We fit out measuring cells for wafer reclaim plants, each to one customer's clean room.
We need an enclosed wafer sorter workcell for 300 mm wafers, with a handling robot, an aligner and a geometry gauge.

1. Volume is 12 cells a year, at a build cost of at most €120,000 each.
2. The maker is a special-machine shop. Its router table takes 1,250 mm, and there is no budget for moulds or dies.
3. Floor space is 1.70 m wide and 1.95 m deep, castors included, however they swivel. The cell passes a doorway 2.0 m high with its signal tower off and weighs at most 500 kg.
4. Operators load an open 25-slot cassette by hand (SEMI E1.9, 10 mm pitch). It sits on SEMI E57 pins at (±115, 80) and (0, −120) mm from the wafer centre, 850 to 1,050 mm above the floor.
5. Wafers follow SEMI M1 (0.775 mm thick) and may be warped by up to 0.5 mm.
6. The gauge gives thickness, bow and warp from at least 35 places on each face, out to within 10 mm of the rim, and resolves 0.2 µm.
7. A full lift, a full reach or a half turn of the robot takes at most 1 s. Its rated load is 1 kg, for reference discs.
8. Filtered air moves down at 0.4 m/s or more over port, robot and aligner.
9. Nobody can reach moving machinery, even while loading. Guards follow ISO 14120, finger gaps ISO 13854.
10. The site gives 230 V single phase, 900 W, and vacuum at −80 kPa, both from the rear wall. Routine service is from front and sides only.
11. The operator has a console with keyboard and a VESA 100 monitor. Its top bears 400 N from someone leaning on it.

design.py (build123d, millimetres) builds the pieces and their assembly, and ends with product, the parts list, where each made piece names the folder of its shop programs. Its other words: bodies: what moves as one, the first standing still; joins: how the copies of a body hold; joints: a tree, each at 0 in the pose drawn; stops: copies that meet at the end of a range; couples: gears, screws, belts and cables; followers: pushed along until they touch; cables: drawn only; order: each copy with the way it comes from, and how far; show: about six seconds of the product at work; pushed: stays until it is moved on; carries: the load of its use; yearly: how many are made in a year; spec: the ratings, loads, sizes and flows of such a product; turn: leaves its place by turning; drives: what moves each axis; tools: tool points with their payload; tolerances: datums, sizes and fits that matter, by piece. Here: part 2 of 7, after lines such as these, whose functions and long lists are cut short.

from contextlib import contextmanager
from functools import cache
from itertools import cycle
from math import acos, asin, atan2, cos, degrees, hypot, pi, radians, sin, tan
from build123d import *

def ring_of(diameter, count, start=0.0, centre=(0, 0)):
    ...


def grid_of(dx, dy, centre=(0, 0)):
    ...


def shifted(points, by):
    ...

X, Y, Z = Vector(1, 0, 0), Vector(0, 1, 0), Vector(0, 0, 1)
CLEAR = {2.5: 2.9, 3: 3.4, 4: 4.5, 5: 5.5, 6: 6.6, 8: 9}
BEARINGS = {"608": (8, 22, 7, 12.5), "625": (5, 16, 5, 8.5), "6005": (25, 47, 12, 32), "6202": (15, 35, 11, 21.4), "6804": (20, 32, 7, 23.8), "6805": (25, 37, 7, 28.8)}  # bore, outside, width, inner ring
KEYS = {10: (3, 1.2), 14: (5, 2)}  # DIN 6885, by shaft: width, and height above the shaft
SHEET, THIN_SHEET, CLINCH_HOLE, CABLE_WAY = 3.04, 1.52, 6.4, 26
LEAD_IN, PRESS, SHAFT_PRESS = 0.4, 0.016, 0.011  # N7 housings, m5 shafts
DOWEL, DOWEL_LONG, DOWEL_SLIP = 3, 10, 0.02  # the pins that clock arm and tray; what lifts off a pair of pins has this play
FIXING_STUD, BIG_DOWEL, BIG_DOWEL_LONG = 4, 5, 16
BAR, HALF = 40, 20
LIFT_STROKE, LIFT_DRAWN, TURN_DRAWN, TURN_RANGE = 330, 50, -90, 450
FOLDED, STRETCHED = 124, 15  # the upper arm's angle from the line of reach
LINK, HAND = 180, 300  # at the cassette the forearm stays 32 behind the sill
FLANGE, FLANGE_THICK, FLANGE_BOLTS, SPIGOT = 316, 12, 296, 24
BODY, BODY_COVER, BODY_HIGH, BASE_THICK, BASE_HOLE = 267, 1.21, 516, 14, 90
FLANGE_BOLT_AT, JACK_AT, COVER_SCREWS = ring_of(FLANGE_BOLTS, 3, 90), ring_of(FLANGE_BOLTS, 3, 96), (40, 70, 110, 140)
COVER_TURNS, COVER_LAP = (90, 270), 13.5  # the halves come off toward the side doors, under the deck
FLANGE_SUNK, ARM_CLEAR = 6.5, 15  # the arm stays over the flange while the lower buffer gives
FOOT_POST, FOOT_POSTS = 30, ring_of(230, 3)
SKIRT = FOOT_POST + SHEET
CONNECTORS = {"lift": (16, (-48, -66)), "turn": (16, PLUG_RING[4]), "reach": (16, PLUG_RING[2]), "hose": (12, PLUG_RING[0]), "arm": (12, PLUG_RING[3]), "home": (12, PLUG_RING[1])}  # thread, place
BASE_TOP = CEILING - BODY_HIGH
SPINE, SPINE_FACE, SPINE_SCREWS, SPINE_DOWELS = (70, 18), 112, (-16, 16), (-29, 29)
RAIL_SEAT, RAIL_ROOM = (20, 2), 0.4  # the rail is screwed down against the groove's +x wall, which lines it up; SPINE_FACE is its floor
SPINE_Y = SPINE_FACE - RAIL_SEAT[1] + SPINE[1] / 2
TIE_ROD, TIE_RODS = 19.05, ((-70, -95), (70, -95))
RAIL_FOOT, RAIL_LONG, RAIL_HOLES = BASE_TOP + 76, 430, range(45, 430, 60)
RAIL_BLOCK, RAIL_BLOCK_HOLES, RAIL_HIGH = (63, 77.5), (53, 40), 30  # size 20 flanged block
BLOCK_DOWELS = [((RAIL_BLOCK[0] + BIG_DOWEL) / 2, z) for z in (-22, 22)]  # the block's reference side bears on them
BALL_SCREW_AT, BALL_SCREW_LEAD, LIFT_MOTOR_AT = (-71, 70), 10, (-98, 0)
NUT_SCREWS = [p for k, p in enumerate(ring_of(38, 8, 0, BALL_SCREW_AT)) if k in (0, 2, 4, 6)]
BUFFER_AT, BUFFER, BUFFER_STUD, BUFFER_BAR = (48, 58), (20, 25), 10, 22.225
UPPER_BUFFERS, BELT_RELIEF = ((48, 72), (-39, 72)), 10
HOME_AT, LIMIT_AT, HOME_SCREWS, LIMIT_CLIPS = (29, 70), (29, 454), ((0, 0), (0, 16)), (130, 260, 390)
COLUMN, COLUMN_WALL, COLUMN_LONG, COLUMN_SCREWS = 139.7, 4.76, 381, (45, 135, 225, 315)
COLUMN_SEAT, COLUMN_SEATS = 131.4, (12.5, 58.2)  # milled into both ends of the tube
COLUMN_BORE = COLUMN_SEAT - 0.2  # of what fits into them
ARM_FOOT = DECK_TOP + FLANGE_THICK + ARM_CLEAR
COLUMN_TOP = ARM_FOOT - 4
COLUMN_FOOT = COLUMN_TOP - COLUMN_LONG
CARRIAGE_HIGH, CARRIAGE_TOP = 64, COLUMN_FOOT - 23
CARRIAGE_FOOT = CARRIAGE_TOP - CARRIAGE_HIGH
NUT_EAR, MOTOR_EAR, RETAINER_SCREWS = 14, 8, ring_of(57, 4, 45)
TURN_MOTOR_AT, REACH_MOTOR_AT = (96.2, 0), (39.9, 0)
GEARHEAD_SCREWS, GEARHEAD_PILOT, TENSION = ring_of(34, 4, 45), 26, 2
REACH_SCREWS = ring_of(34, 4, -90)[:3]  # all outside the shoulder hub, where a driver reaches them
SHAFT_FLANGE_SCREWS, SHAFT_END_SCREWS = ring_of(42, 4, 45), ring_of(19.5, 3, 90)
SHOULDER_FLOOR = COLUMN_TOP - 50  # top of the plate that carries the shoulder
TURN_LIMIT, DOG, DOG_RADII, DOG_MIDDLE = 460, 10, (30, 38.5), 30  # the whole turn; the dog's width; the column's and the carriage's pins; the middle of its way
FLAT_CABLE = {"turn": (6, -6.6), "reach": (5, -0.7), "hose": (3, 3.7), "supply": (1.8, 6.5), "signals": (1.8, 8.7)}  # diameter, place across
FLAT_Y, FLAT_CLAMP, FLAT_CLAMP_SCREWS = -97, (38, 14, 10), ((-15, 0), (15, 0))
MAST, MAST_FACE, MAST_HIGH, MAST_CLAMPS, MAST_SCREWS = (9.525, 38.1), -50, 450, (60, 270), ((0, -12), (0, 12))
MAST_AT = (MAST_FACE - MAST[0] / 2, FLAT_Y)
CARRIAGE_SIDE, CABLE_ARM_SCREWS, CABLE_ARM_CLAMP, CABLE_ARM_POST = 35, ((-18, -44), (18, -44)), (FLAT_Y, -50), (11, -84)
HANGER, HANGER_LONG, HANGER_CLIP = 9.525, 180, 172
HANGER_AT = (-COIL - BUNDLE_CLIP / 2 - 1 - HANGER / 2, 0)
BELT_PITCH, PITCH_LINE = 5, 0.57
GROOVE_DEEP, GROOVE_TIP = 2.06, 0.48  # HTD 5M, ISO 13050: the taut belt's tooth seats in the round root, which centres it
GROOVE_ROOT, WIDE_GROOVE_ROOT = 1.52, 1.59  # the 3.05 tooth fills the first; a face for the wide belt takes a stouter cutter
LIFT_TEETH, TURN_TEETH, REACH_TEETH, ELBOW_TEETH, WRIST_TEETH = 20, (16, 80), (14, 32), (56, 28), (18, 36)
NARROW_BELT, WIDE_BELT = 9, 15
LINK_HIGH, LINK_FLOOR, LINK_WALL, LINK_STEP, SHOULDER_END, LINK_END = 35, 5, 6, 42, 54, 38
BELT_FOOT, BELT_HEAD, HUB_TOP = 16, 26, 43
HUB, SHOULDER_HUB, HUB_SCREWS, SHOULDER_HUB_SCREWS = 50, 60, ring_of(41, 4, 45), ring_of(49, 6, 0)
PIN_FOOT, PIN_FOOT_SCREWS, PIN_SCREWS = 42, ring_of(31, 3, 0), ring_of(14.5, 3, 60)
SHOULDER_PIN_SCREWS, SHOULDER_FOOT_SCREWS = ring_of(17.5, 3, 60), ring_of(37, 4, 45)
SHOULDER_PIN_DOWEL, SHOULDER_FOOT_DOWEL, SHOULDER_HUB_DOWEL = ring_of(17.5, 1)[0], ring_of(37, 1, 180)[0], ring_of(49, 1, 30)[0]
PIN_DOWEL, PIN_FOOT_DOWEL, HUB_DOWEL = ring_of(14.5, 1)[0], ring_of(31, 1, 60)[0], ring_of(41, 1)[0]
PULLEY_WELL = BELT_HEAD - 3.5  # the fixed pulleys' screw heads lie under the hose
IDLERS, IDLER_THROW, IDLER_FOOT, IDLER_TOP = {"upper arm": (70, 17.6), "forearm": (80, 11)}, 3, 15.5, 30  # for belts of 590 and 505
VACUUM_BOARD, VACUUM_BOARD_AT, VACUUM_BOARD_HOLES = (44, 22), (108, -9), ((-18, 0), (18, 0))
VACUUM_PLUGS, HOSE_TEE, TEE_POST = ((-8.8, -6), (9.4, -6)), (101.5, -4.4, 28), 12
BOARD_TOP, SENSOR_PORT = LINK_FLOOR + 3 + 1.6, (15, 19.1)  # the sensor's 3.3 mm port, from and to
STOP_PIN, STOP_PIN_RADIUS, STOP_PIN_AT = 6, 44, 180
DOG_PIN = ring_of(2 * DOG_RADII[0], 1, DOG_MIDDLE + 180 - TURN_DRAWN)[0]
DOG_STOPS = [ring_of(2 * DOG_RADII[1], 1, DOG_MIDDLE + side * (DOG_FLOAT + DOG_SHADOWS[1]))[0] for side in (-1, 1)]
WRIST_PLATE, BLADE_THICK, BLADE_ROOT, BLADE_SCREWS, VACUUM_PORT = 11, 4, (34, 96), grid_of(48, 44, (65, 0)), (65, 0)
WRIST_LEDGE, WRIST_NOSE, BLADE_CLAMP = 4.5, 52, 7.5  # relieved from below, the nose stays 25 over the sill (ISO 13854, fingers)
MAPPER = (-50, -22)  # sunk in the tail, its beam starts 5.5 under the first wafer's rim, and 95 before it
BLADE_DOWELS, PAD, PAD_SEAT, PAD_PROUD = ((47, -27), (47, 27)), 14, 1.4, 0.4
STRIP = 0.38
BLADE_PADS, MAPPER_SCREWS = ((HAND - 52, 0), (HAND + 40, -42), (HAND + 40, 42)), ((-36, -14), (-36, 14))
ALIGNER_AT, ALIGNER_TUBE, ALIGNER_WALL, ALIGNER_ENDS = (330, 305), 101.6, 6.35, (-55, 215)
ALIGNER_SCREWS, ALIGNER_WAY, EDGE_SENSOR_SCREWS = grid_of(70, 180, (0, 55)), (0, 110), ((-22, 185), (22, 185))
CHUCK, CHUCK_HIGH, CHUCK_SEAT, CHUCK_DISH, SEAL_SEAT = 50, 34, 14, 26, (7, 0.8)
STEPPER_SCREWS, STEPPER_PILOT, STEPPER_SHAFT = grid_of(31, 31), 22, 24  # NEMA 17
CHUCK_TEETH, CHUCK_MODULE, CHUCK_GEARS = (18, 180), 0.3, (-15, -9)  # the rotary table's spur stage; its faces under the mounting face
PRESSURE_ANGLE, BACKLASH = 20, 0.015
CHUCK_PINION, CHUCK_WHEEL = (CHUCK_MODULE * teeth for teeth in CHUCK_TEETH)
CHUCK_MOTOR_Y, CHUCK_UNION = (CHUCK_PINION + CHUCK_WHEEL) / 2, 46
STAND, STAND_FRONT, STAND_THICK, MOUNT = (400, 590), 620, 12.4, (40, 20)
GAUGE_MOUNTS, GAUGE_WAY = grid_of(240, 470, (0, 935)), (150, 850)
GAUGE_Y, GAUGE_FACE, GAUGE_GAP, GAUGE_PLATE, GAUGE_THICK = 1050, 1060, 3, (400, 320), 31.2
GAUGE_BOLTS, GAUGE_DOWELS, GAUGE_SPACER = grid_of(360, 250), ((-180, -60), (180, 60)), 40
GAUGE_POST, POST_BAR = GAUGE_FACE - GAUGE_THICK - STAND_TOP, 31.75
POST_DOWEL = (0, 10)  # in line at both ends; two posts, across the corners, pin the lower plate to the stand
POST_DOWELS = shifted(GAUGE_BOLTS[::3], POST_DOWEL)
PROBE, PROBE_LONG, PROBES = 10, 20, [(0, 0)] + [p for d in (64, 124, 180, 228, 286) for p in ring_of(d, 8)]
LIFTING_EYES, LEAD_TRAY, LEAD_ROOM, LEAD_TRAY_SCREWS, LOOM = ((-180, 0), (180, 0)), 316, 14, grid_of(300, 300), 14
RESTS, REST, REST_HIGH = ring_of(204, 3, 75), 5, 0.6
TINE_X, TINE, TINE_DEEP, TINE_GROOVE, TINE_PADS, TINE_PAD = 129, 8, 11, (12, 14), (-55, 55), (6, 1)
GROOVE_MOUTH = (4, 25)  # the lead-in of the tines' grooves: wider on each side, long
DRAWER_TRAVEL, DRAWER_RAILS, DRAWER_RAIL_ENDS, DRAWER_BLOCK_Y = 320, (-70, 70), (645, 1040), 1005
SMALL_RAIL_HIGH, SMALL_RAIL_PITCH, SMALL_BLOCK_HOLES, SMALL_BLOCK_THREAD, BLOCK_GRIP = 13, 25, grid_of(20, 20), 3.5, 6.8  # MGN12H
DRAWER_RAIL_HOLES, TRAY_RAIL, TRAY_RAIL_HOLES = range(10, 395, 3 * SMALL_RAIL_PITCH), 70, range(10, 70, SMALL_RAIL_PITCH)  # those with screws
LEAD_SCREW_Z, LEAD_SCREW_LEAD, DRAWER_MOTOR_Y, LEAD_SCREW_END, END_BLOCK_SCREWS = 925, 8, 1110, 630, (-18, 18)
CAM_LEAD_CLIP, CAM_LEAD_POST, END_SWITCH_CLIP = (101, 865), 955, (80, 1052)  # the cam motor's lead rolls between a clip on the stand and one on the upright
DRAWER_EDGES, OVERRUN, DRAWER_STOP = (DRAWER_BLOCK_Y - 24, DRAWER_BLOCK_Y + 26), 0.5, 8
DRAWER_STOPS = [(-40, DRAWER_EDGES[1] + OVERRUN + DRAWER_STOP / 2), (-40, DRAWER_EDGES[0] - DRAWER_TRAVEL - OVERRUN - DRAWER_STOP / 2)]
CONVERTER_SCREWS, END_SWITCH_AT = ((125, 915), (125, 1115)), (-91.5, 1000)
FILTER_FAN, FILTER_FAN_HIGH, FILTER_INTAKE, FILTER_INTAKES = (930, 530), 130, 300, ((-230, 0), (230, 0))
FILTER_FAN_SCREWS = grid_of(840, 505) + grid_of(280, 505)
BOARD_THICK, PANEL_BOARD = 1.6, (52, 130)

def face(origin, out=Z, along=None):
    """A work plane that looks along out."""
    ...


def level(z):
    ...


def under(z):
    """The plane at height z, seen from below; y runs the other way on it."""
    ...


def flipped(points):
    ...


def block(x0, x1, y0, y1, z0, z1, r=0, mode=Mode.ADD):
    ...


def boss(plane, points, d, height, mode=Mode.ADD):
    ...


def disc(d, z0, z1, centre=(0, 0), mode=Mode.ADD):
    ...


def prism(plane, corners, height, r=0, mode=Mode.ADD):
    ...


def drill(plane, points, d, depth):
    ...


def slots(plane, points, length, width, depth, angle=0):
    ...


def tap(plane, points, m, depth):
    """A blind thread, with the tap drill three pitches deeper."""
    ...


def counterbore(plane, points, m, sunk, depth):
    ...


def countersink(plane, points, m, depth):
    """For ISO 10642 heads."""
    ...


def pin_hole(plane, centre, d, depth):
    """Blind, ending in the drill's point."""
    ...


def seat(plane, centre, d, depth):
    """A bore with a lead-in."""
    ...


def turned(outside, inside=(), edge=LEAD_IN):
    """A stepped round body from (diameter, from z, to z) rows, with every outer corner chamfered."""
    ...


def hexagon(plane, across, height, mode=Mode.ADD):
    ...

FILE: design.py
@cache
def make_filter_fan():
    """Draws through the roof and blows filtered air down, which keeps the wafer room above the pressure of the port and of the electrics; z = 0 is its top."""
    x, y = (side / 2 for side in FILTER_FAN)
    with BuildPart() as part:
        block(-x, x, -y, y, -FILTER_FAN_HIGH, 0, 4)
        block(BAR - x, x - BAR, BAR - y, y - BAR, -FILTER_FAN_HIGH, 6 - FILTER_FAN_HIGH, mode=Mode.SUBTRACT)
        drill(level(0), FILTER_INTAKES, FILTER_INTAKE - 10, 10)
        drill(level(0), FILTER_FAN_SCREWS, 5, 10)
    return part.part


# ---------------------------------------------------------------- handler: belts and motors

def pulley_size(teeth):
    return teeth * BELT_PITCH / pi - 2 * PITCH_LINE


def groove_flank(teeth, width, inset=0):
    """One side of the groove on +x, or a line so far inside it: the root, the flank's two ends, the middle and the end of the tip's round."""
    outside, lean, radius = pulley_size(teeth) / 2, radians(6 if teeth < 26 else 2), GROOVE_ROOT if width < WIDE_BELT else WIDE_GROOVE_ROOT
    centre, along, across = Vector(outside - GROOVE_DEEP + radius, 0), Vector(cos(lean), sin(lean)), Vector(-sin(lean), cos(lean))
    beside = centre + across * (radius + GROOVE_TIP)
    tip = beside + along * (((outside - GROOVE_TIP) ** 2 - beside.dot(across) ** 2) ** 0.5 - beside.dot(along))
    root, round_ = radius - inset, GROOVE_TIP + inset
    points = centre - X * root, centre + across * root, tip - across * round_, tip + (tip.normalized() - across).normalized() * round_, tip + tip.normalized() * round_
    return [(p.X, p.Y) for p in points]


def belt_teeth(teeth, z0, z1, start=0):
    """HTD 5M grooves: a round root, leaning flanks and rounded tips."""
    flank, beyond = groove_flank(teeth, z1 - z0), (pulley_size(teeth) / 2 + 1, 0)
    with BuildSketch() as groove:
        with BuildLine():
            ThreePointArc(flank[1], flank[0], flipped(flank)[1])
            for _, low, high, middle, land in (flank, flipped(flank)):
                Line(low, high)
                ThreePointArc(high, middle, land)
                Line(land, beyond)
        make_face()
    with BuildSketch(level(z0)) as grooves:
        with PolarLocations(0, teeth, start):
            add(groove.sketch)
    extrude(grooves.sketch, amount=z1 - z0, dir=Z, mode=Mode.SUBTRACT)


def tooth_phase(pair):
    """The angle of a hub's first groove from its dowel, at which the belt's straight strand holds a whole number of teeth."""
    fixed, driven = (teeth * BELT_PITCH / (2 * pi) for teeth in pair)
    lean = acos((fixed - driven) / LINK)
    strand = LINK * sin(lean) - (fixed - driven) * lean
    return round(degrees((BELT_PITCH * round(strand / BELT_PITCH) - strand) / driven), 2)


def belt_line(wheels):
    """The closed line round (x, y, radius) wheels, anticlockwise; a negative radius presses from outside."""
    runs = []
    for (x0, y0, r0), (x1, y1, r1) in zip(wheels, wheels[1:] + wheels[:1]):
        out = atan2(y1 - y0, x1 - x0) - acos((r0 - r1) / hypot(x1 - x0, y1 - y0))
        runs.append([(x + r * cos(out), y + r * sin(out)) for x, y, r in ((x0, y0, r0), (x1, y1, r1))])
    with BuildLine() as line:
        for (a, b), (c, _) in zip(runs, runs[1:] + runs[:1]):
            Line(a, b)
            TangentArc(b, c, tangent=Vector(*b) - Vector(*a))
    return line.wire()


@cache
def make_belt(teeth, distance, width, idler=None):
    """The belt's back, lying on both pulleys along x; its teeth are left out."""
    def wheels(grow):
        both = [(x, 0, pulley_size(n) / 2 + grow) for x, n in zip((0, distance), teeth)]
        return both + ([(*idler, -(BEARINGS["6202"][1] / 2 + 2 * PITCH_LINE - grow))] if idler else [])

    outer, inner = belt_line(wheels(2 * PITCH_LINE)), belt_line(wheels(0))
    with BuildPart() as part:
        extrude(Face(outer, [inner]), amount=width, dir=Z)
    return part.part


@cache
def make_pinion(teeth, width, bore):
    """Flanged stock pulley with a keyway, and an M3 set screw between its teeth."""
    size, (key, proud) = pulley_size(teeth), KEYS[bore]
    with BuildPart() as part:
        turned([(size + 4, 0, 0.8), (size, 0.8, width + 1.2), (size + 4, width + 1.2, width + 2)], [(bore, 0, width + 2)], 0)
        belt_teeth(teeth, 0.8, width + 1.2)
        drill(face((size / 2, 0, 6), X), [(0, 0)], 3, size / 2)
        block(-bore / 2 - proud - 0.2, 0, -key / 2 - 0.01, key / 2 + 0.01, 0, width + 2, mode=Mode.SUBTRACT)
    return part.part


@cache
def make_geared_servo(length, start=45):
    """42 mm planetary gearhead on a 40 mm servo; the mounting face at z = 0, the shaft up."""
    with BuildPart() as part:
        disc(GEARHEAD_PILOT, 0, 2)
        disc(42, -45, 0)
        block(-20, 20, -20, 20, -45 - length, -45, 6)
        block(-9, 9, -7, 7, -53 - length, -45 - length)
        drill(level(2), [(0, 0)], 10.1, 22)
        drill(level(0), ring_of(34, 4, start), 4, 9)
    return part.part


@cache
def make_motor_shaft(d, inside, outside, bore=0):
    """With a flat toward +x; a servo's shaft comes with its key, toward -x."""
    with BuildPart() as part:
        turned([(d, -inside, outside)], [(bore, -inside, outside)] if bore else (), 0.3)
        block(d / 2 - 0.5, d, -d, d, 4, outside, mode=Mode.SUBTRACT)
        if d in KEYS:
            key, proud = KEYS[d]
            block(-d / 2 - proud, 0, -key / 2, key / 2, outside - 20, outside - 2)
    return part.part


@cache
def make_lift_motor():
    """60 mm servo with brake and encoder; the mounting face at z = 0, the shaft up."""
    with BuildPart() as part:
        disc(50, 0, 3)
        block(-30, 30, -30, 30, -8, 0, 7)
        block(-30, 30, -30, 30, -112, -8, 16)
        disc(54, -124, -112)
        block(-10, 10, 30, 42, -100, -60, 2)
        drill(level(3), [(0, 0)], 14.1, 33)
        drill(level(0), ring_of(70, 4, 45), CLEAR[5], 8)
        drill(level(-8), ring_of(70, 4, 45), 11, 110)
    return part.part


# ---------------------------------------------------------------- handler: body and lift

def radial(radius, angles, z):
    return [face((radius * cos(radians(a)), radius * sin(radians(a)), z), (cos(radians(a)), sin(radians(a)), 0), Z) for a in angles]


def cover_angles():
    return [a + half for half in COVER_TURNS for a in COVER_SCREWS]


@cache
def make_robot_flange():
    """z = 0 is the face that lies on the deck."""
    top, low = level(FLANGE_THICK), under(-SPIGOT)
    with BuildPart() as part:
        disc(FLANGE, 0, FLANGE_THICK)
        disc(BODY, -SPIGOT, 0)
        drill(top, [(0, 0)], COLUMN + 2, FLANGE_THICK + SPIGOT)
        counterbore(top, FLANGE_BOLT_AT, 6, FLANGE_SUNK, FLANGE_THICK)
        drill(top, JACK_AT, 6, FLANGE_THICK)
        counterbore(top, [*TIE_RODS, *[(x, SPINE_Y) for x in SPINE_SCREWS]], 6, 7, FLANGE_THICK + SPIGOT)
        seat(low, flipped([BALL_SCREW_AT])[0], BEARINGS["608"][1] - PRESS, BEARINGS["608"][2])
        drill(low, flipped([BALL_SCREW_AT]), 17, 9)
        relief = Face(belt_line([(0, 0, COLUMN / 2 - 2), (*TURN_MOTOR_AT, 19)]))
        extrude(Pos(0, 0, -SPIGOT) * relief, amount=BELT_RELIEF, dir=Z, mode=Mode.SUBTRACT)
        for x in SPINE_DOWELS:
            pin_hole(low, (x, -SPINE_Y), BIG_DOWEL, 9)
        for plane in radial(BODY / 2, cover_angles(), BASE_THICK / 2 - SPIGOT):
            tap(plane, [(0, 0)], 4, 9)
    return part.part


@cache
def make_robot_base():
    """z = 0 is its top."""
    top, low = level(0), under(-BASE_THICK)
    with BuildPart() as part:
        disc(BODY, -BASE_THICK, 0)
        drill(top, [(0, 0)], BASE_HOLE, BASE_THICK)
        drill(top, [CONNECTORS["lift"][1]], 24, BASE_THICK)
        drill(top, [*TIE_RODS, *[(x, SPINE_Y) for x in SPINE_SCREWS]], CLEAR[6], BASE_THICK)
        drill(top, [(x, SPINE_Y) for x in SPINE_DOWELS], BIG_DOWEL, BASE_THICK)
        drill(top, shifted(MAST_SCREWS, MAST_AT), CLEAR[4], BASE_THICK)
        seat(top, BALL_SCREW_AT, 36.04, BASE_THICK)
        seat(top, LIFT_MOTOR_AT, 51.6, BASE_THICK)  # the motor slides 0.75 each way to tension its belt
        drill(top, ring_of(44, 4, 45, BALL_SCREW_AT) + ring_of(70, 4, 45, LIFT_MOTOR_AT) + FOOT_POSTS, 4, BASE_THICK)
        drill(top, [BUFFER_AT], CLEAR[6], BASE_THICK)
        for plane in radial(BODY / 2, cover_angles(), -BASE_THICK / 2):
            tap(plane, [(0, 0)], 4, 9)
    return part.part


@cache
def make_connector_plate():
    """Closes the body under the lift's belt."""
    top = level(SHEET)
    with BuildPart() as part:
        disc(BODY - 1, 0, SHEET)
        drill(top, FOOT_POSTS, CLEAR[4], SHEET)
        for thread, point in CONNECTORS.values():
            drill(top, [point], thread + 0.3, SHEET)
    return part.part


@cache
def make_foot_post():
    with BuildPart() as part:
        hexagon(level(0), 7, FOOT_POST)
        disc(4, -8, 0)
        drill(level(FOOT_POST), [(0, 0)], 4, 10)
    return part.part


def rail_holes():
    return [RAIL_FOOT + z for z in RAIL_HOLES]


@cache
def make_spine():
    """y is the height above the base, and z = 0 the face toward the column."""
    (wide, thick), front, middle = SPINE, level(0), CARRIAGE_FOOT + CARRIAGE_HIGH / 2 + LIFT_DRAWN - BASE_TOP
    with BuildPart() as part:
        block(-wide / 2, wide / 2, 0, BODY_HIGH, -thick, 0)
        block(-RAIL_SEAT[0] / 2 - RAIL_ROOM, RAIL_SEAT[0] / 2, 0, BODY_HIGH, -RAIL_SEAT[1], 0, mode=Mode.SUBTRACT)
        drill(front, [(0, z - BASE_TOP) for z in rail_holes()], 5, thick)
        drill(front, grid_of(*RAIL_BLOCK_HOLES, (0, middle)), 11, thick)
        drill(front, shifted(HOME_SCREWS, HOME_AT) + shifted(HOME_SCREWS, LIMIT_AT), 3, thick)
        tap(face((wide / 2, 0, -thick / 2), X), [(y, 0) for y in LIMIT_CLIPS], 4, 8)
        for end in (face((0, BODY_HIGH, -thick / 2), Y), face((0, 0, -thick / 2), -Y)):
            tap(end, [(x, 0) for x in SPINE_SCREWS], 6, 14)
            for x in SPINE_DOWELS:
                pin_hole(end, (x, 0), BIG_DOWEL + DOWEL_SLIP, 10)
    return part.part


@cache
def make_tie_rod():
    with BuildPart() as part:
        disc(TIE_ROD, 0, BODY_HIGH)
        tap(level(BODY_HIGH), [(0, 0)], 6, 14)
        tap(under(0), [(0, 0)], 6, 14)
    return part.part


def cover_rows():
    return (SKIRT + BASE_THICK / 2, SKIRT + 1.5 * BASE_THICK + BODY_HIGH)


@cache
def make_body_cover():
    """Half of the shell, from 0.5 to 179.5 degrees; z = 0 is the connector plate's underside."""
    high = SKIRT + BASE_THICK + BODY_HIGH + COVER_LAP
    with BuildPart() as part:
        with BuildSketch(Plane.XZ.rotated((0, 0, 0.5))):
            with Locations((BODY / 2, 0)):
                Rectangle(BODY_COVER, high, align=Align.MIN)
        revolve(axis=Axis.Z, revolution_arc=179)
        for z in cover_rows():
            for plane in radial(BODY / 2 + 2, COVER_SCREWS, z):
                drill(plane, [(0, 0)], 5, 4)
    return part.part


@cache
def make_lift_rail():
    """Size 20 profile rail along z, its foot on y = 0 and its head toward -y."""
    with BuildPart() as part:
        prism(level(0), [(side * x, y) for side in (1, -1) for x, y in ((10, 0), (10, -5), (7.5, -8), (7.5, -10), (10, -13), (10, -17.5))[::side]], RAIL_LONG)
        counterbore(face((0, -17.5, 0), -Y), [(0, z - RAIL_FOOT) for z in rail_holes()], 5, 8.5, 17.5)
    return part.part


@cache
def make_lift_block():
    wide, long = RAIL_BLOCK
    with BuildPart() as part:
        block(-22, 22, 4 - RAIL_HIGH, -4.6, -long / 2, long / 2)
        block(-wide / 2, wide / 2, -RAIL_HIGH, 10 - RAIL_HIGH, -26, 26)
        prism(level(-long / 2), [(side * x, y) for side in (1, -1) for x, y in ((10.04, 0), (10.04, -5), (7.54, -8.02), (7.54, -9.98), (10.04, -13), (10.04, -17.54))[::side]], long, mode=Mode.SUBTRACT)
        drill(face((0, -RAIL_HIGH, 0), -Y), grid_of(*RAIL_BLOCK_HOLES), CLEAR[5], 10)
        drill(face((0, 10 - RAIL_HIGH, 0), -Y), grid_of(*RAIL_BLOCK_HOLES), 9.5, 20)
    return part.part


@cache
def make_ball_screw():
    """z = 0 is the base's top."""
    with BuildPart() as part:
        turned([(10, -32, -17), (12, -17, 14), (16, 14, BODY_HIGH - 1), (8, BODY_HIGH - 1, BODY_HIGH + 7)])
        block(4.5, 6, -5, 5, -32, -19, mode=Mode.SUBTRACT)
        slots(face((-5, 0, -25), -X, Z), [(0, 0)], 10.1, 3, 1.8)
    return part.part


@cache
def make_parallel_key():
    with BuildPart() as part:
        with BuildSketch():
            SlotOverall(10, 3)
        extrude(amount=3)
    return part.part


@cache
def make_ball_nut():
    with BuildPart() as part:
        turned([(28, -43, -10), (48, -10, 0)], [(16.06, -43, 0)])
        drill(level(0), ring_of(38, 4), CLEAR[5], 10)
    return part.part


@cache
def make_screw_support():
    """FK12: paired angular-contact bearings in a flanged housing."""
    with BuildPart() as part:
        block(-22, 22, -22, 22, 0, 10, 8)
        disc(36, -BASE_THICK, 0)
        drill(level(10), [(0, 0)], 20.06, 10 + BASE_THICK)
        drill(level(10), ring_of(44, 4, 45), CLEAR[4], 10)
    return part.part


@cache
def make_screw_support_sleeve():
    with BuildPart() as part:
        turned([(24, -17, -BASE_THICK - 0.05), (20, -BASE_THICK - 0.05, 10.05), (24, 10.05, 14)], [(12, -17, 14)], 0)
    return part.part


@cache
def make_buffer_post():
    """Carries the lower buffer, 3 mm under the carriage's lowest place."""
    high = CARRIAGE_FOOT - BASE_TOP - BUFFER[1] - 3
    with BuildPart() as part:
        turned([(BUFFER_BAR, 0, high)])
        tap(level(high), [(0, 0)], 6, BUFFER_STUD + 2)
        tap(under(0), [(0, 0)], 6, 14)
    return part.part


@cache
def make_buffer():
    with BuildPart() as part:
        turned([(6, -BUFFER_STUD, 0), (BUFFER[0], 0, BUFFER[1])], edge=0.8)
    return part.part


@cache
def make_home_sensor():
    with BuildPart() as part:
        block(-6, 6, -6, 36, 0, 11.5, 1)
        counterbore(level(11.5), HOME_SCREWS, 3, 3, 11.5)
    return part.part


@cache
def make_carriage():
    """z = 0 is its top; the rail's block lies on its +y face."""
    back, (nx, ny), (mx, my) = SPINE_FACE - RAIL_HIGH, BALL_SCREW_AT, TURN_MOTOR_AT
    top, low = level(0), under(-CARRIAGE_HIGH)
    shoulder, nut_ear = [(35, 36), (58, 48), (58, back)], [(-40, back), (nx + 14, ny + 26), (nx - 26, ny + 26), (nx - 26, ny - 26), (-35, 10)]
    with BuildPart() as part:
        prism(level(-CARRIAGE_HIGH), [(-35, -35), (35, -35), *shoulder, (-35, back)], CARRIAGE_HIGH, 9)
        prism(level(-NUT_EAR), [(-35, -35), (35, -35), *shoulder, *nut_ear], NUT_EAR, 9)
        prism(level(-MOTOR_EAR), [(-35, -35), (50, -35), (mx + 25, -25), (mx + 25, 25), (58, 30), (58, back), *nut_ear], MOTOR_EAR, 9)
        seat(low, (0, 0), BEARINGS["6005"][1], CARRIAGE_HIGH - 2)
        drill(top, [(0, 0)], 41, CARRIAGE_HIGH)
        tap(low, RETAINER_SCREWS, 4, 10)
        block(-20, 40, 46, 66, -CARRIAGE_HIGH, 0, 9, Mode.SUBTRACT)
        for point in DOG_STOPS:
            pin_hole(top, point, STOP_PIN, 10)
        drill(top, [BALL_SCREW_AT], 20, NUT_EAR)
        drill(top, NUT_SCREWS, 5, NUT_EAR)
        slots(top, [TURN_MOTOR_AT], GEARHEAD_PILOT + 0.2 + TENSION, GEARHEAD_PILOT + 0.2, MOTOR_EAR)
        slots(top, [(mx + x, my + y) for x, y in GEARHEAD_SCREWS], CLEAR[4] + TENSION, CLEAR[4], MOTOR_EAR)
        tap(top, UPPER_BUFFERS[:1], 6, BUFFER_STUD + 2)
        drill(top, UPPER_BUFFERS[1:], 6, NUT_EAR)
        tap(face((CARRIAGE_SIDE, 0, 0), X), CABLE_ARM_SCREWS, 4, 9)
        tap(face((0, back, -CARRIAGE_HIGH / 2), Y), grid_of(*RAIL_BLOCK_HOLES), 5, 11)
        for point in BLOCK_DOWELS:
            pin_hole(face((0, back, -CARRIAGE_HIGH / 2), Y), point, BIG_DOWEL, 11)
    return part.part


@cache
def make_cable_mast():
    """Stands on the base; the flat cable rolls off its +x face."""
    thick, wide = MAST
    with BuildPart() as part:
        block(-thick / 2, thick / 2, -wide / 2, wide / 2, 0, MAST_HIGH)
        tap(under(0), MAST_SCREWS, 4, 13)
        drill(face((thick / 2, 0, 0), X), [p for z in MAST_CLAMPS for p in shifted(FLAT_CLAMP_SCREWS, (0, z))], 3, thick)
    return part.part


@cache
def make_cable_arm():
    """On the carriage's side, whose y and z are its x and y: it carries the flat cable's moving end, and the clip under the turn shaft."""
    tip, foot = FLAT_Y - FLAT_CLAMP[0] / 2 - 2, CABLE_ARM_POST[1] - 9
    with BuildPart() as part:
        prism(level(0), [(tip, -62), (0, -62), (0, foot), (26, foot), (26, -36), (tip, -36)], SHEET, 4)
        drill(level(SHEET), [*CABLE_ARM_SCREWS, CABLE_ARM_POST], CLEAR[4], SHEET)
        drill(level(SHEET), shifted(FLAT_CLAMP_SCREWS, CABLE_ARM_CLAMP), CLEAR[3], SHEET)
    return part.part


@cache
def make_flat_cable_clamp():
    """Both halves, drawn shut; the leads run along y."""
    wide, long, thick = FLAT_CLAMP
    with BuildPart() as part:
        block(-wide / 2, wide / 2, -long / 2, long / 2, 0, thick, 2)
        drill(level(thick), FLAT_CLAMP_SCREWS, CLEAR[3], thick)
        for d, x in FLAT_CABLE.values():
            drill(face((x, long / 2, thick / 2), Y), [(0, 0)], d + 0.1, long)
    return part.part


@cache
def make_coil_hanger():
    """Hangs from the shoulder plate, and takes the coil's upper end round with the column."""
    with BuildPart() as part:
        block(-HANGER / 2, HANGER / 2, -HANGER / 2, HANGER / 2, -HANGER_LONG, 0)
        tap(level(0), [(0, 0)], 4, 10)
        drill(face((HANGER / 2, 0, -HANGER_CLIP), X), [(0, 0)], 4, HANGER)
    return part.part


# ---------------------------------------------------------------- handler: turn and shoulder

@cache
def make_ring(outside, bore, high):
    with BuildPart() as part:
        turned([(outside, 0, high)], [(bore, 0, high)], 0.3)
    return part.part


@cache
def make_bearing_retainer():
    with BuildPart() as part:
        turned([(68, -5, 0)], [(41, -5, 0)])
        drill(level(0), RETAINER_SCREWS, CLEAR[4], 5)
    return part.part


@cache
def make_turn_shaft():
    """z = 0 is the carriage's top."""
    with BuildPart() as part:
        turned([(25, 0.3 - CARRIAGE_HIGH, -2), (31, -2, 14), (52, 14, 20)], [(14, 0.3 - CARRIAGE_HIGH, 20)])
        drill(level(20), SHAFT_FLANGE_SCREWS, CLEAR[4], 6)
        tap(under(0.3 - CARRIAGE_HIGH), flipped(SHAFT_END_SCREWS), 3, 8)
    return part.part


@cache
def make_shaft_clamp():
    with BuildPart() as part:
        turned([(31, -6, 0)], [(14, -6, 0)])
        drill(level(0), SHAFT_END_SCREWS, CLEAR[3], 6)
    return part.part


@cache
def make_turn_pulley():
    """Closes the column's foot, on which z = 0 lies."""
    with BuildPart() as part:
        turned([(pulley_size(TURN_TEETH[1]), -19, -2), (COLUMN, -2, 0), (COLUMN_BORE, 0, 12)], [(31.04, -19, -9), (104, -9, 12)])
        belt_teeth(TURN_TEETH[1], -19, -2)
        drill(level(-9), SHAFT_FLANGE_SCREWS, 4, 10)
        drill(level(-9), [DOG_PIN], STOP_PIN, 10)
        for plane in radial(COLUMN_BORE / 2, COLUMN_SCREWS, 6):
            tap(plane, [(0, 0)], 4, 9)
    return part.part


@cache
def make_stop_dog():
    """Floats on the turn shaft between carriage and pulley."""
    with BuildPart() as part:
        with BuildSketch():
            Circle(25)
            Rectangle(DOG_RADII[1] + 4, DOG, align=(Align.MIN, Align.CENTER))
            Circle(31.4 / 2, mode=Mode.SUBTRACT)
        extrude(amount=SHEET)
    return part.part


def column_screw_heights():
    return (COLUMN_FOOT + 6, SHOULDER_FLOOR - 4, COLUMN_TOP - 6)


@cache
def make_column():
    with BuildPart() as part:
        turned([(COLUMN, 0, COLUMN_LONG)], [(COLUMN - 2 * COLUMN_WALL, 0, COLUMN_LONG)], 0)
        for end, depth in zip((under(0), level(COLUMN_LONG)), COLUMN_SEATS):
            seat(end, (0, 0), COLUMN_SEAT, depth)
        for z in column_screw_heights():
            for plane in radial(COLUMN / 2, COLUMN_SCREWS, z - COLUMN_FOOT):
                countersink(plane, [(0, 0)], 4, COLUMN_WALL + 0.2)
    return part.part


@cache
def make_column_cap():
    with BuildPart() as part:
        turned([(COLUMN_BORE, -11, 0), (COLUMN, 0, 2)], [(100, -11, -6), (SHOULDER_HUB + 2, -6, 2)])
        drill(level(2), ring_of(2 * STOP_PIN_RADIUS, 1, STOP_PIN_AT), STOP_PIN, 8)
        for plane in radial(COLUMN_BORE / 2, COLUMN_SCREWS, -6):
            tap(plane, [(0, 0)], 4, 9)
    return part.part

@cache
def make_shoulder_plate():
    """z = 0 is its top."""
    top, (mx, my) = level(0), REACH_MOTOR_AT
    with BuildPart() as part:
        turned([(COLUMN_BORE, -8, 0)], [(16.04, -8, 0)])
        drill(top, SHOULDER_FOOT_SCREWS, 3, 8)
        drill(top, [SHOULDER_FOOT_DOWEL], DOWEL, 8)
        drill(top, [HANGER_AT], CLEAR[4], 8)
        slots(top, [REACH_MOTOR_AT], GEARHEAD_PILOT + 0.2 + TENSION, GEARHEAD_PILOT + 0.2, 8)
        slots(top, [(mx + x, my + y) for x, y in REACH_SCREWS], CLEAR[4] + TENSION, CLEAR[4], 8)
        for plane in radial(COLUMN_BORE / 2, COLUMN_SCREWS, -4):
            tap(plane, [(0, 0)], 4, 9)
    return part.part


SHOULDER_HUB_FOOT, SHOULDER_HUB_TOP = 5, ARM_FOOT + 1 - SHOULDER_FLOOR  # above the shoulder plate


@cache
def make_shoulder_pin():
    top = SHOULDER_HUB_TOP + 4
    with BuildPart() as part:
        turned([(16, -6, 0), (46, 0, 4), (28.5, 4, SHOULDER_HUB_FOOT + 1.5), (25, SHOULDER_HUB_FOOT + 1.5, top)], [(10, -6, top)])
        countersink(level(4), SHOULDER_FOOT_SCREWS, 3, 4)
        tap(level(top), SHOULDER_PIN_SCREWS, 3, 10)
        drill(level(4), [SHOULDER_FOOT_DOWEL], DOWEL, 4)
        pin_hole(level(top), SHOULDER_PIN_DOWEL, DOWEL, 6)
    return part.part


@cache
def make_shoulder_hub():
    foot, top = SHOULDER_HUB_FOOT, SHOULDER_HUB_TOP
    with BuildPart() as part:
        turned([(pulley_size(REACH_TEETH[1]), foot, foot + 17.5), (SHOULDER_HUB, foot + 17.5, top)], [(33, foot, foot + 1.5), (BEARINGS["6805"][1], foot + 1.5, top)])
        belt_teeth(REACH_TEETH[1], foot, foot + 17.5)
        tap(level(top), SHOULDER_HUB_SCREWS, 4, 10)
        pin_hole(level(top), SHOULDER_HUB_DOWEL, DOWEL, 7)
    return part.part


# ---------------------------------------------------------------- handler: arm

@cache
def make_fixed_pulley(teeth, pin, neck, bore, screws, dowel):
    """Sits on a pin's end and clamps its bearings; z from the link's underside."""
    size = pulley_size(teeth)
    with BuildPart() as part:
        turned([(neck, 1, BELT_FOOT - 1.5), (size + 4, BELT_FOOT - 1.5, BELT_FOOT), (size, BELT_FOOT, BELT_HEAD)],
               [(pin + 0.03, 1, 5.3), (bore, 5.3, PULLEY_WELL), (pin + 0.6, PULLEY_WELL, BELT_HEAD)])
        belt_teeth(teeth, BELT_FOOT, BELT_HEAD)
        drill(level(PULLEY_WELL), screws, CLEAR[3], PULLEY_WELL - 5.3)
        drill(level(PULLEY_WELL), [dowel], DOWEL, PULLEY_WELL - 5.3)
        if size > 60:
            drill(level(BELT_HEAD), ring_of(57, 6), 18, BELT_HEAD - BELT_FOOT + 1.5)
    return part.part


def make_shoulder_pulley():
    return make_fixed_pulley(ELBOW_TEETH[0], 25, 28.5, 10, tuple(SHOULDER_PIN_SCREWS), SHOULDER_PIN_DOWEL)


def make_elbow_pulley():
    return make_fixed_pulley(WRIST_TEETH[0], 20, 23.5, 8, tuple(PIN_SCREWS), PIN_DOWEL)


@cache
def make_pivot_pin():
    """Of elbow and wrist; hose and lead enter its foot from -x."""
    top = HUB_TOP + 4
    with BuildPart() as part:
        turned([(PIN_FOOT, LINK_FLOOR - 1, BELT_FOOT - 1), (23.5, BELT_FOOT - 1, BELT_FOOT + 1.5), (20, BELT_FOOT + 1.5, top)], [(8, LINK_FLOOR - 1, top)])
        block(-30, 4.5, -4.5, 4.5, LINK_FLOOR - 1, 12.5, 4.49, Mode.SUBTRACT)
        drill(level(BELT_FOOT - 1), PIN_FOOT_SCREWS, 4, BELT_FOOT - LINK_FLOOR)
        tap(level(top), PIN_SCREWS, 3, 10)
        drill(level(BELT_FOOT - 1), [PIN_FOOT_DOWEL], DOWEL, BELT_FOOT - LINK_FLOOR)
        pin_hole(level(top), PIN_DOWEL, DOWEL, 6)
    return part.part


@cache
def make_pivot_hub(pair):
    teeth = pair[1]
    size = pulley_size(teeth)
    flange = [(size + 4, BELT_HEAD, BELT_HEAD + 2), (HUB, BELT_HEAD + 2, HUB_TOP)] if size + 4 > HUB else [(HUB, BELT_HEAD, HUB_TOP)]
    with BuildPart() as part:
        turned([(size, BELT_FOOT, BELT_HEAD), *flange], [(28, BELT_FOOT, BELT_FOOT + 1.5), (BEARINGS["6804"][1], BELT_FOOT + 1.5, HUB_TOP)])
        belt_teeth(teeth, BELT_FOOT, BELT_HEAD, tooth_phase(pair))
        tap(level(HUB_TOP), HUB_SCREWS, 3, 8)
        pin_hole(level(HUB_TOP), HUB_DOWEL, DOWEL, 7)
    return part.part


@cache
def make_wrist_cap():
    with BuildPart() as part:
        turned([(23.5, 1, 10)], [(20.03, 1, 5.3), (8, 5.3, 10)])
        drill(level(10), PIN_SCREWS, CLEAR[3], 10 - 5.3)
    return part.part


def link_outline(root, inset, z0, z1, mode=Mode.ADD):
    outline = Face(belt_line([(0, 0, root - inset), (LINK, 0, LINK_END - inset)]))
    extrude(Pos(0, 0, z0) * outline, amount=z1 - z0, dir=Z, mode=mode)


def link_screws(root):
    """Along the middle of the wall."""
    lean, r0, r1 = asin((root - LINK_END) / LINK), root - LINK_WALL / 2, LINK_END - LINK_WALL / 2
    sides = [(f * LINK + (r0 + f * (r1 - r0)) * sin(lean), side * (r0 + f * (r1 - r0)) * cos(lean)) for f in (0.1, 0.45, 0.8) for side in (-1, 1)]
    return [(-r0, 0), *sides, (LINK + r1, 0)]


def link_dowels(name):
    return [SHOULDER_HUB_DOWEL if name == "upper arm" else HUB_DOWEL, *shifted([PIN_FOOT_DOWEL], (LINK, 0))]


@cache
def make_link(name):
    upper, top, floor = name == "upper arm", level(LINK_HIGH), level(LINK_FLOOR)
    root = SHOULDER_END if upper else LINK_END
    with BuildPart() as part:
        link_outline(root, 0, 0, LINK_HIGH)
        link_outline(root, LINK_WALL, LINK_FLOOR, LINK_HIGH, Mode.SUBTRACT)
        tap(top, link_screws(root), 3, 7)
        drill(under(0), [(0, 0)], (SHOULDER_HUB if upper else HUB) + 0.04, 1)
        drill(floor, [(0, 0)], 33 if upper else 28, LINK_FLOOR)
        drill(floor, SHOULDER_HUB_SCREWS if upper else HUB_SCREWS, CLEAR[4 if upper else 3], LINK_FLOOR)
        drill(floor, [(LINK, 0)], PIN_FOOT + 0.04, 1)
        countersink(under(0), [(LINK + x, -y) for x, y in PIN_FOOT_SCREWS], 4, LINK_FLOOR)
        drill(floor, link_dowels(name), DOWEL, LINK_FLOOR)
        drill(floor, shifted([IDLERS[name]], (IDLER_THROW, 0)), 4, LINK_FLOOR)
        if upper:
            drill(floor, [(VACUUM_BOARD_AT[0] + x, VACUUM_BOARD_AT[1] + y) for x, y in VACUUM_BOARD_HOLES], 3, LINK_FLOOR)
            with BuildSketch():  # the stop pin's groove, 2 degrees past each end of the swing
                SlotArc(Edge.make_circle(STOP_PIN_RADIUS, start_angle=STOP_PIN_AT - FOLDED - 2, end_angle=STOP_PIN_AT - STRETCHED + 2), STOP_PIN + 1)
            extrude(amount=3, mode=Mode.SUBTRACT)
    return part.part


@cache
def make_link_cover(root):
    with BuildPart() as part:
        link_outline(root, 0, 0, THIN_SHEET)
        drill(level(THIN_SHEET), link_screws(root), CLEAR[3], THIN_SHEET)
        drill(level(THIN_SHEET), [(LINK, 0)], HUB + 2, THIN_SHEET)
    return part.part


@cache
def make_idler_eccentric():
    """Turned on its screw by a key in its cross hole, it sets the belt's tension; the belt's back runs on its 35 x 11 bearing."""
    bore, _, width, _ = BEARINGS["6202"]
    with BuildPart() as part:
        turned([(19, LINK_FLOOR, IDLER_FOOT), (bore + SHAFT_PRESS, IDLER_FOOT, IDLER_FOOT + width), (bore - 0.5, IDLER_FOOT + width, IDLER_TOP)], edge=0.3)
        drill(level(IDLER_TOP), [(IDLER_THROW, 0)], CLEAR[4], IDLER_TOP - LINK_FLOOR)
        pin_hole(face((0.25 - bore / 2, 0, IDLER_TOP - 1.8), -X), (0, 0), 2, 5)
    return part.part


@cache
def make_liner(bore, length):
    """Thin PTFE tube that keeps hose and leads from chafing in a hollow pin; it hangs by its flared end."""
    with BuildPart() as part:
        turned([(bore + 0.04, -length, 0), (bore + 0.9, 0, 0.3)], [(bore - 0.5, -length, 0.3)], 0)
    return part.part


@cache
def make_vacuum_board():
    with BuildPart() as part:
        block(-VACUUM_BOARD[0] / 2, VACUUM_BOARD[0] / 2, -VACUUM_BOARD[1] / 2, VACUUM_BOARD[1] / 2, 0, BOARD_THICK)
        drill(level(BOARD_THICK), VACUUM_BOARD_HOLES, 3.2, BOARD_THICK)
    return part.part


@cache
def make_wrist_plate():
    top = level(WRIST_PLATE)
    with BuildPart() as part:
        prism(level(0), [(MAPPER[0], -22), (-12, -32), (BLADE_ROOT[1], -32), (BLADE_ROOT[1], 32), (-12, 32), (MAPPER[0], 22)], WRIST_PLATE, 8)
        block(WRIST_NOSE, BLADE_ROOT[1], -32, 32, 0, WRIST_PLATE - WRIST_LEDGE, mode=Mode.SUBTRACT)
        block(MAPPER[0], MAPPER[1] + 1, -32, 32, WRIST_LEDGE, WRIST_PLATE, mode=Mode.SUBTRACT)
        drill(under(0), [(0, 0)], HUB + 0.04, 1)
        drill(top, [(0, 0)], 28, WRIST_PLATE)
        drill(top, HUB_SCREWS, CLEAR[3], WRIST_PLATE)
        drill(top, [*BLADE_SCREWS, *MAPPER_SCREWS], 3, WRIST_PLATE)
        drill(top, [HUB_DOWEL, *BLADE_DOWELS], DOWEL, WRIST_PLATE)
    return part.part


def channel(width, z0, z1, mode):
    """The blade's vacuum channel: from the port to the fork, and along both tines."""
    fork = BLADE_PADS[0]
    runs = [(VACUUM_PORT, fork)] + [run for x, y in BLADE_PADS[1:] for run in ((fork, (fork[0] + 22, y)), ((fork[0] + 22, y), (x, y)))]
    with BuildSketch(level(z0)) as outline:
        for a, b in runs:
            SlotCenterPoint(((a[0] + b[0]) / 2, (a[1] + b[1]) / 2), b, width)
        fillet([v for v in outline.vertices() if sum(e.geom_type == GeomType.LINE and min((Vector(v) - Vector(end)).length for end in e.vertices()) < 1e-6 for e in outline.edges()) == 2], 2)
    extrude(outline.sketch, amount=z1 - z0, mode=mode)


@cache
def make_blade():
    half = [(BLADE_ROOT[0], 32), (BLADE_ROOT[1] + 8, 32), (HAND - 140, 55), (HAND + 60, 55), (HAND + 60, 30), (HAND - 22, 30), (HAND - 36, 12)]
    top = level(BLADE_THICK)
    with BuildPart() as part:
        prism(level(0), half + flipped(half)[::-1], BLADE_THICK, 6)
        channel(10.1, 0, 0.4, Mode.SUBTRACT)
        channel(4, 0, 1.3, Mode.SUBTRACT)
        drill(top, BLADE_PADS, PAD, PAD_SEAT)
        drill(top, [VACUUM_PORT, *BLADE_PADS], 2, BLADE_THICK)
        drill(top, BLADE_SCREWS, CLEAR[3], BLADE_THICK)
        drill(top, BLADE_DOWELS, DOWEL + DOWEL_SLIP, BLADE_THICK)
    return part.part


@cache
def make_blade_pad():
    """The wafer touches only these three rims, inside which the vacuum acts."""
    high = PAD_SEAT + PAD_PROUD
    with BuildPart() as part:
        turned([(PAD - 0.1, 0, high)], [(2, 0, PAD_SEAT), (PAD - 3, PAD_SEAT, high)], 0)
    return part.part


@cache
def make_channel_strip():
    with BuildPart() as part:
        channel(9.8, 0, STRIP, Mode.ADD)
    return part.part


@cache
def make_blade_clamp():
    with BuildPart() as part:
        block(BLADE_ROOT[0], BLADE_ROOT[1], -29, 29, 0, BLADE_CLAMP, 4)
        drill(level(BLADE_CLAMP), BLADE_SCREWS, CLEAR[3], BLADE_CLAMP)
        drill(level(BLADE_CLAMP), [VACUUM_PORT], 5, BLADE_CLAMP)
        drill(under(0), [VACUUM_PORT], 9.2, 0.8)
    return part.part


@cache
def make_hose_fitting():
    with BuildPart() as part:
        turned([(5, -4, 0), (7, 0, 14)], [(2, -4, 4), (3.1, 4, 14)], 0)
        hexagon(level(0), 8, 4)
        drill(level(4), [(0, 0)], 2, 4)
    return part.part


@cache
def make_hose_tee():
    """The hose runs along x; the branch is a barb of the sensor port's size, and the eye lies on a post."""
    eye = [VACUUM_BOARD_AT[k] + VACUUM_BOARD_HOLES[0][k] - HOSE_TEE[k] for k in (0, 1)]
    foot = BOARD_TOP + TEE_POST - HOSE_TEE[2]
    with BuildPart() as part:
        boss(face((-7, 0, 0), X), [(0, 0)], 5, 14)
        disc(3.3, -7, 0)
        block(-7, -4.5, -2, 2, foot, 0)
        prism(level(foot), [(-4.5, 2), (-7, 2), (eye[0] - 3, eye[1] + 3), (eye[0] - 3, eye[1] - 3), (eye[0] + 3, eye[1] - 3), (-4.5, -2)], 2)
        drill(level(foot + 2), [tuple(eye)], 3.2, 2)
        drill(face((7, 0, 0), X), [(0, 0)], 3, 14)
        disc(2, -7, 0, mode=Mode.SUBTRACT)
    return part.part


@cache
def make_mapping_sensor():
    """Looks along -x, away from the blade."""
    with BuildPart() as part:
        block(*MAPPER, -20, 20, 0, 18, 3)
        counterbore(level(18), MAPPER_SCREWS, 3, 2.5, 18)
        boss(face((MAPPER[0], 0, 9), X), [(-8, 0), (8, 0)], 7, 1, Mode.SUBTRACT)
    return part.part


# ---------------------------------------------------------------- aligner

@cache
def make_stepper(length, bore):
    """NEMA 17 with its encoder; the mounting face at z = 0, the shaft up."""
    with BuildPart() as part:
        disc(STEPPER_PILOT, 0, 2)
        block(-21, 21, -21, 21, 12 - length, 0, 4)
        disc(36, -length, 12 - length)
        drill(level(2), [(0, 0)], bore + 0.1, 32)
        drill(level(0), STEPPER_SCREWS, 3, 5)
    return part.part


@cache
def make_rotary_table():
    """Gear case with the motor beside the hollow spindle and the vacuum union under it; the mounting face at z = 0."""
    with BuildPart() as part:
        disc(STEPPER_PILOT, 0, 2)
        block(-30, 30, -30, CHUCK_MOTOR_Y + 25, -20, 0, 6)
        block(-21, 21, CHUCK_MOTOR_Y - 21, CHUCK_MOTOR_Y + 21, -48, -20, 4)
        disc(36, -60, -48, (0, CHUCK_MOTOR_Y))
        disc(14, -CHUCK_UNION, -20)
        drill(level(2), [(0, 0)], 8.1, 32)
        drill(level(2), [(0, 0)], 4, CHUCK_UNION + 2)
        for gear, y in ((CHUCK_WHEEL, 0), (CHUCK_PINION, CHUCK_MOTOR_Y)):
            disc(gear + 2, CHUCK_GEARS[0] - 1, CHUCK_GEARS[1] + 1, (0, y), Mode.SUBTRACT)
        drill(level(CHUCK_GEARS[0]), [(0, CHUCK_MOTOR_Y)], 5.1, 30)
        drill(level(0), STEPPER_SCREWS, 3, 5)
    return part.part


def spur(teeth, module, z0, z1):
    """An involute gear about z, with a tooth toward +x."""
    pitch, pressure = module * teeth / 2, radians(PRESSURE_ANGLE)
    base, root, flank = pitch * cos(pressure), pitch - 1.25 * module, []
    for r in (max(base, root), pitch, pitch + module):
        roll = acos(base / r)
        half = (pi * module - BACKLASH) / (4 * pitch) + tan(pressure) - pressure - tan(roll) + roll
        flank.append((r * cos(half), r * sin(half)))
    with BuildSketch(mode=Mode.PRIVATE) as tooth:
        with BuildLine():
            ThreePointArc(*flank)
            ThreePointArc(*flipped(flank))
            Line(flank[2], flipped(flank)[2])
            Polyline(flank[0], (root / 2, 0), flipped(flank)[0])
        make_face()
    with BuildSketch(level(z0)) as outline:
        Circle(root + 0.01)
        with PolarLocations(0, teeth):
            add(tooth.sketch)
    extrude(outline.sketch, amount=z1 - z0)


@cache
def make_table_spindle():
    """The rotary table's hollow output shaft with its wheel."""
    with BuildPart() as part:
        spur(CHUCK_TEETH[1], CHUCK_MODULE, *CHUCK_GEARS)
        disc(8, *CHUCK_GEARS, mode=Mode.SUBTRACT)
        add(make_motor_shaft(8, 30, STEPPER_SHAFT, 4))
    return part.part


@cache
def make_table_pinion():
    """The stepper's own shaft with its pinion, which is a little wider than the wheel."""
    low, high = CHUCK_GEARS
    with BuildPart() as part:
        spur(CHUCK_TEETH[0], CHUCK_MODULE, low - 0.5, high + 0.5)
        disc(5, low - 30, low - 0.5)
    return part.part


@cache
def make_aligner_body():
    half, inner, top, low = ALIGNER_TUBE / 2, ALIGNER_TUBE / 2 - ALIGNER_WALL, level(ALIGNER_TUBE), under(0)
    with BuildPart() as part:
        block(-half, half, *ALIGNER_ENDS, 0, ALIGNER_TUBE)
        block(-inner, inner, *ALIGNER_ENDS, ALIGNER_WALL, ALIGNER_TUBE - ALIGNER_WALL, mode=Mode.SUBTRACT)
        drill(top, [(0, 0)], STEPPER_PILOT + 0.1, ALIGNER_WALL)
        drill(top, STEPPER_SCREWS, CLEAR[3], ALIGNER_WALL)
        drill(top, EDGE_SENSOR_SCREWS, 4, ALIGNER_WALL)
        drill(top, [(0, 185)], 10, ALIGNER_WALL)
        drill(low, flipped([(0, 0), ALIGNER_WAY]), 24, ALIGNER_WALL)
        drill(low, flipped(ALIGNER_SCREWS), 5, ALIGNER_WALL)
    return part.part


@cache
def make_tube_cap():
    """Drawn as fitted, without its ribs."""
    half, inner = ALIGNER_TUBE / 2, ALIGNER_TUBE / 2 - ALIGNER_WALL + 0.04
    with BuildPart() as part:
        block(-half, half, -half, half, 0, 4, 2)
        block(-inner, inner, -inner, inner, -10, 0, 2)
        block(3 - inner, inner - 3, 3 - inner, inner - 3, -10, 0, 2, Mode.SUBTRACT)
    return part.part


@cache
def make_chuck():
    """Vacuum rises through the table's hollow spindle into the dish on top."""
    with BuildPart() as part:
        turned([(24, 0, CHUCK_HIGH - 6), (CHUCK, CHUCK_HIGH - 6, CHUCK_HIGH)])
        seat(under(0), (0, 0), 8.02, CHUCK_SEAT)
        drill(level(CHUCK_HIGH), [(0, 0)], 3, CHUCK_HIGH)
        drill(level(CHUCK_HIGH), [(0, 0)], CHUCK_DISH, 0.6)
        drill(under(CHUCK_SEAT), [(0, 0)], *SEAL_SEAT)
        drill(face((12, 0, 7), X), [(0, 0)], 4, 10)
    return part.part


@cache
def make_edge_sensor():
    """The wafer's rim runs through its fork."""
    with BuildPart() as part:
        block(-15, 15, 136, 200, 0, 76, 3)
        block(-30, 30, 170, 200, 0, 5, 3)
        block(-15, 15, 136, 166, 22, 56, mode=Mode.SUBTRACT)
        drill(level(5), EDGE_SENSOR_SCREWS, CLEAR[4], 5)
    return part.part


# ---------------------------------------------------------------- gauge

def drawer_rail_screws():
    return [(x, DRAWER_RAIL_ENDS[0] + y) for x in DRAWER_RAILS for y in DRAWER_RAIL_HOLES]


def end_block_screws():
    return [(x, y) for x in END_BLOCK_SCREWS for y in (LEAD_SCREW_END + 5, DRAWER_MOTOR_Y - 5)]


@cache
def make_gauge_stand():
    """z = 0 is its ground top."""
    top = level(0)
    with BuildPart() as part:
        block(-STAND[0] / 2, STAND[0] / 2, STAND_FRONT, STAND_FRONT + STAND[1], -STAND_THICK, 0, 8)
        drill(top, [GAUGE_WAY], CABLE_WAY, STAND_THICK)
        drill(top, [*GAUGE_MOUNTS, *shifted(GAUGE_BOLTS, (0, GAUGE_Y))], CLEAR[8], STAND_THICK)
        drill(top, end_block_screws(), CLEAR[4], STAND_THICK)
        drill(top, drawer_rail_screws() + shifted(HOME_SCREWS, END_SWITCH_AT), 3, STAND_THICK)
        drill(top, CONVERTER_SCREWS, 5, STAND_THICK)
        drill(top, DRAWER_STOPS, DRAWER_STOP, STAND_THICK)
        drill(top, shifted(POST_DOWELS, (0, GAUGE_Y)), BIG_DOWEL + DOWEL_SLIP, STAND_THICK)
        drill(top, [CAM_LEAD_CLIP, END_SWITCH_CLIP], 4, STAND_THICK)
    return part.part


@cache
def make_gauge_mount():
    with BuildPart() as part:
        turned([(MOUNT[0], 0, MOUNT[1])], edge=1.5)
        drill(level(MOUNT[1]), [(0, 0)], 8, 9)
        drill(under(0), [(0, 0)], 8, 9)
    return part.part


@cache
def make_gauge_post():
    with BuildPart() as part:
        turned([(POST_BAR, 0, GAUGE_POST)])
        for end, point in ((level(GAUGE_POST), POST_DOWEL), (under(0), flipped([POST_DOWEL])[0])):
            tap(end, [(0, 0)], 8, 19)
            pin_hole(end, point, BIG_DOWEL, 9)
    return part.part


@cache
def make_gauge_plate(lower):
    """z = 0 is the ground measuring face."""
    top, (wide, deep) = level(0), GAUGE_PLATE
    with BuildPart() as part:
        block(-wide / 2, wide / 2, -deep / 2, deep / 2, -GAUGE_THICK, 0, 8)
        drill(top, PROBES, PROBE, PROBE_LONG)  # the shoulder sets each probe flush
        drill(top, PROBES, 7, GAUGE_THICK)
        tap(top if lower else under(-GAUGE_THICK), LIFTING_EYES, 8, 16)
        drill(top, GAUGE_BOLTS, CLEAR[8], GAUGE_THICK)
        drill(top, GAUGE_DOWELS if lower else flipped(GAUGE_DOWELS), 6 if lower else 6.02, GAUGE_THICK)
        if lower:
            drill(top, RESTS, REST, 8)
            tap(under(-GAUGE_THICK), LEAD_TRAY_SCREWS, 4, 11)
            for x in (-TINE_X, TINE_X):
                half = [(TINE_GROOVE[0] / 2 + GROOVE_MOUTH[0], -deep / 2), (TINE_GROOVE[0] / 2, GROOVE_MOUTH[1] - deep / 2), (TINE_GROOVE[0] / 2, deep / 2)]
                prism(level(-TINE_GROOVE[1]), shifted(half + [(-a, b) for a, b in half[::-1]], (x, 0)), TINE_GROOVE[1], mode=Mode.SUBTRACT)
            for point in flipped(POST_DOWELS):
                pin_hole(under(-GAUGE_THICK), point, BIG_DOWEL + DOWEL_SLIP, 10)
    return part.part


@cache
def make_gauge_spacer():
    with BuildPart() as part:
        block(-GAUGE_SPACER / 2, GAUGE_SPACER / 2, -GAUGE_PLATE[1] / 2, GAUGE_PLATE[1] / 2, 0, GAUGE_GAP, 8)
        drill(level(GAUGE_GAP), [(0, y) for x, y in GAUGE_BOLTS if x > 0], CLEAR[8], GAUGE_GAP)
        drill(level(GAUGE_GAP), [(0, y) for _, y in GAUGE_DOWELS], 6.6, GAUGE_GAP)
    return part.part


@cache
def make_probe():
    """Electrode and guard ring, flush with the plate."""
    with BuildPart() as part:
        turned([(4, -PROBE_LONG - 8, -PROBE_LONG), (PROBE - 0.04, -PROBE_LONG, 0)], edge=0)
    return part.part


@cache
def make_lead_tray():
    """Hangs under the lower plate and keeps the probes' leads above the drawer; their loom leaves over the converter."""
    with BuildPart() as part:
        block(-LEAD_TRAY / 2, LEAD_TRAY / 2, -LEAD_TRAY / 2, LEAD_TRAY / 2, 0, THIN_SHEET, 6)
        drill(level(THIN_SHEET), LEAD_TRAY_SCREWS, CLEAR[4], THIN_SHEET)
        drill(level(THIN_SHEET), [(CONVERTER_SCREWS[0][0], 0)], CABLE_WAY, THIN_SHEET)
    return part.part


@cache
def make_wafer_rest():
    with BuildPart() as part:
        turned([(REST + 0.05, -8, REST_HIGH)], edge=0.3)
    return part.part


@cache
def make_small_rail(length):
    """Size 12 miniature rail along y."""
    with BuildPart() as part:
        prism(face((0, 0, 0), Y, -X), [(side * x, z) for side in (1, -1) for x, z in ((6, 0), (6, 4.5), (5, 5.5), (6, 6.5), (6, 8))[::side]], length)
        counterbore(level(8), [(0, y) for y in range(10, length, SMALL_RAIL_PITCH)], 3, 4.5, 8)
    return part.part


@cache
def make_small_block():
    with BuildPart() as part:
        block(-13.5, 13.5, -22.7, 22.7, 3, SMALL_RAIL_HIGH)
        prism(face((0, -23, 0), Y, -X), [(side * x, z) for side in (1, -1) for x, z in ((6.03, 0), (6.03, 4.51), (5.04, 5.5), (6.03, 6.49), (6.03, 8.03))[::side]], 46, mode=Mode.SUBTRACT)
        drill(level(SMALL_RAIL_HIGH), SMALL_BLOCK_HOLES, 3, SMALL_BLOCK_THREAD + 0.3)
    return part.part
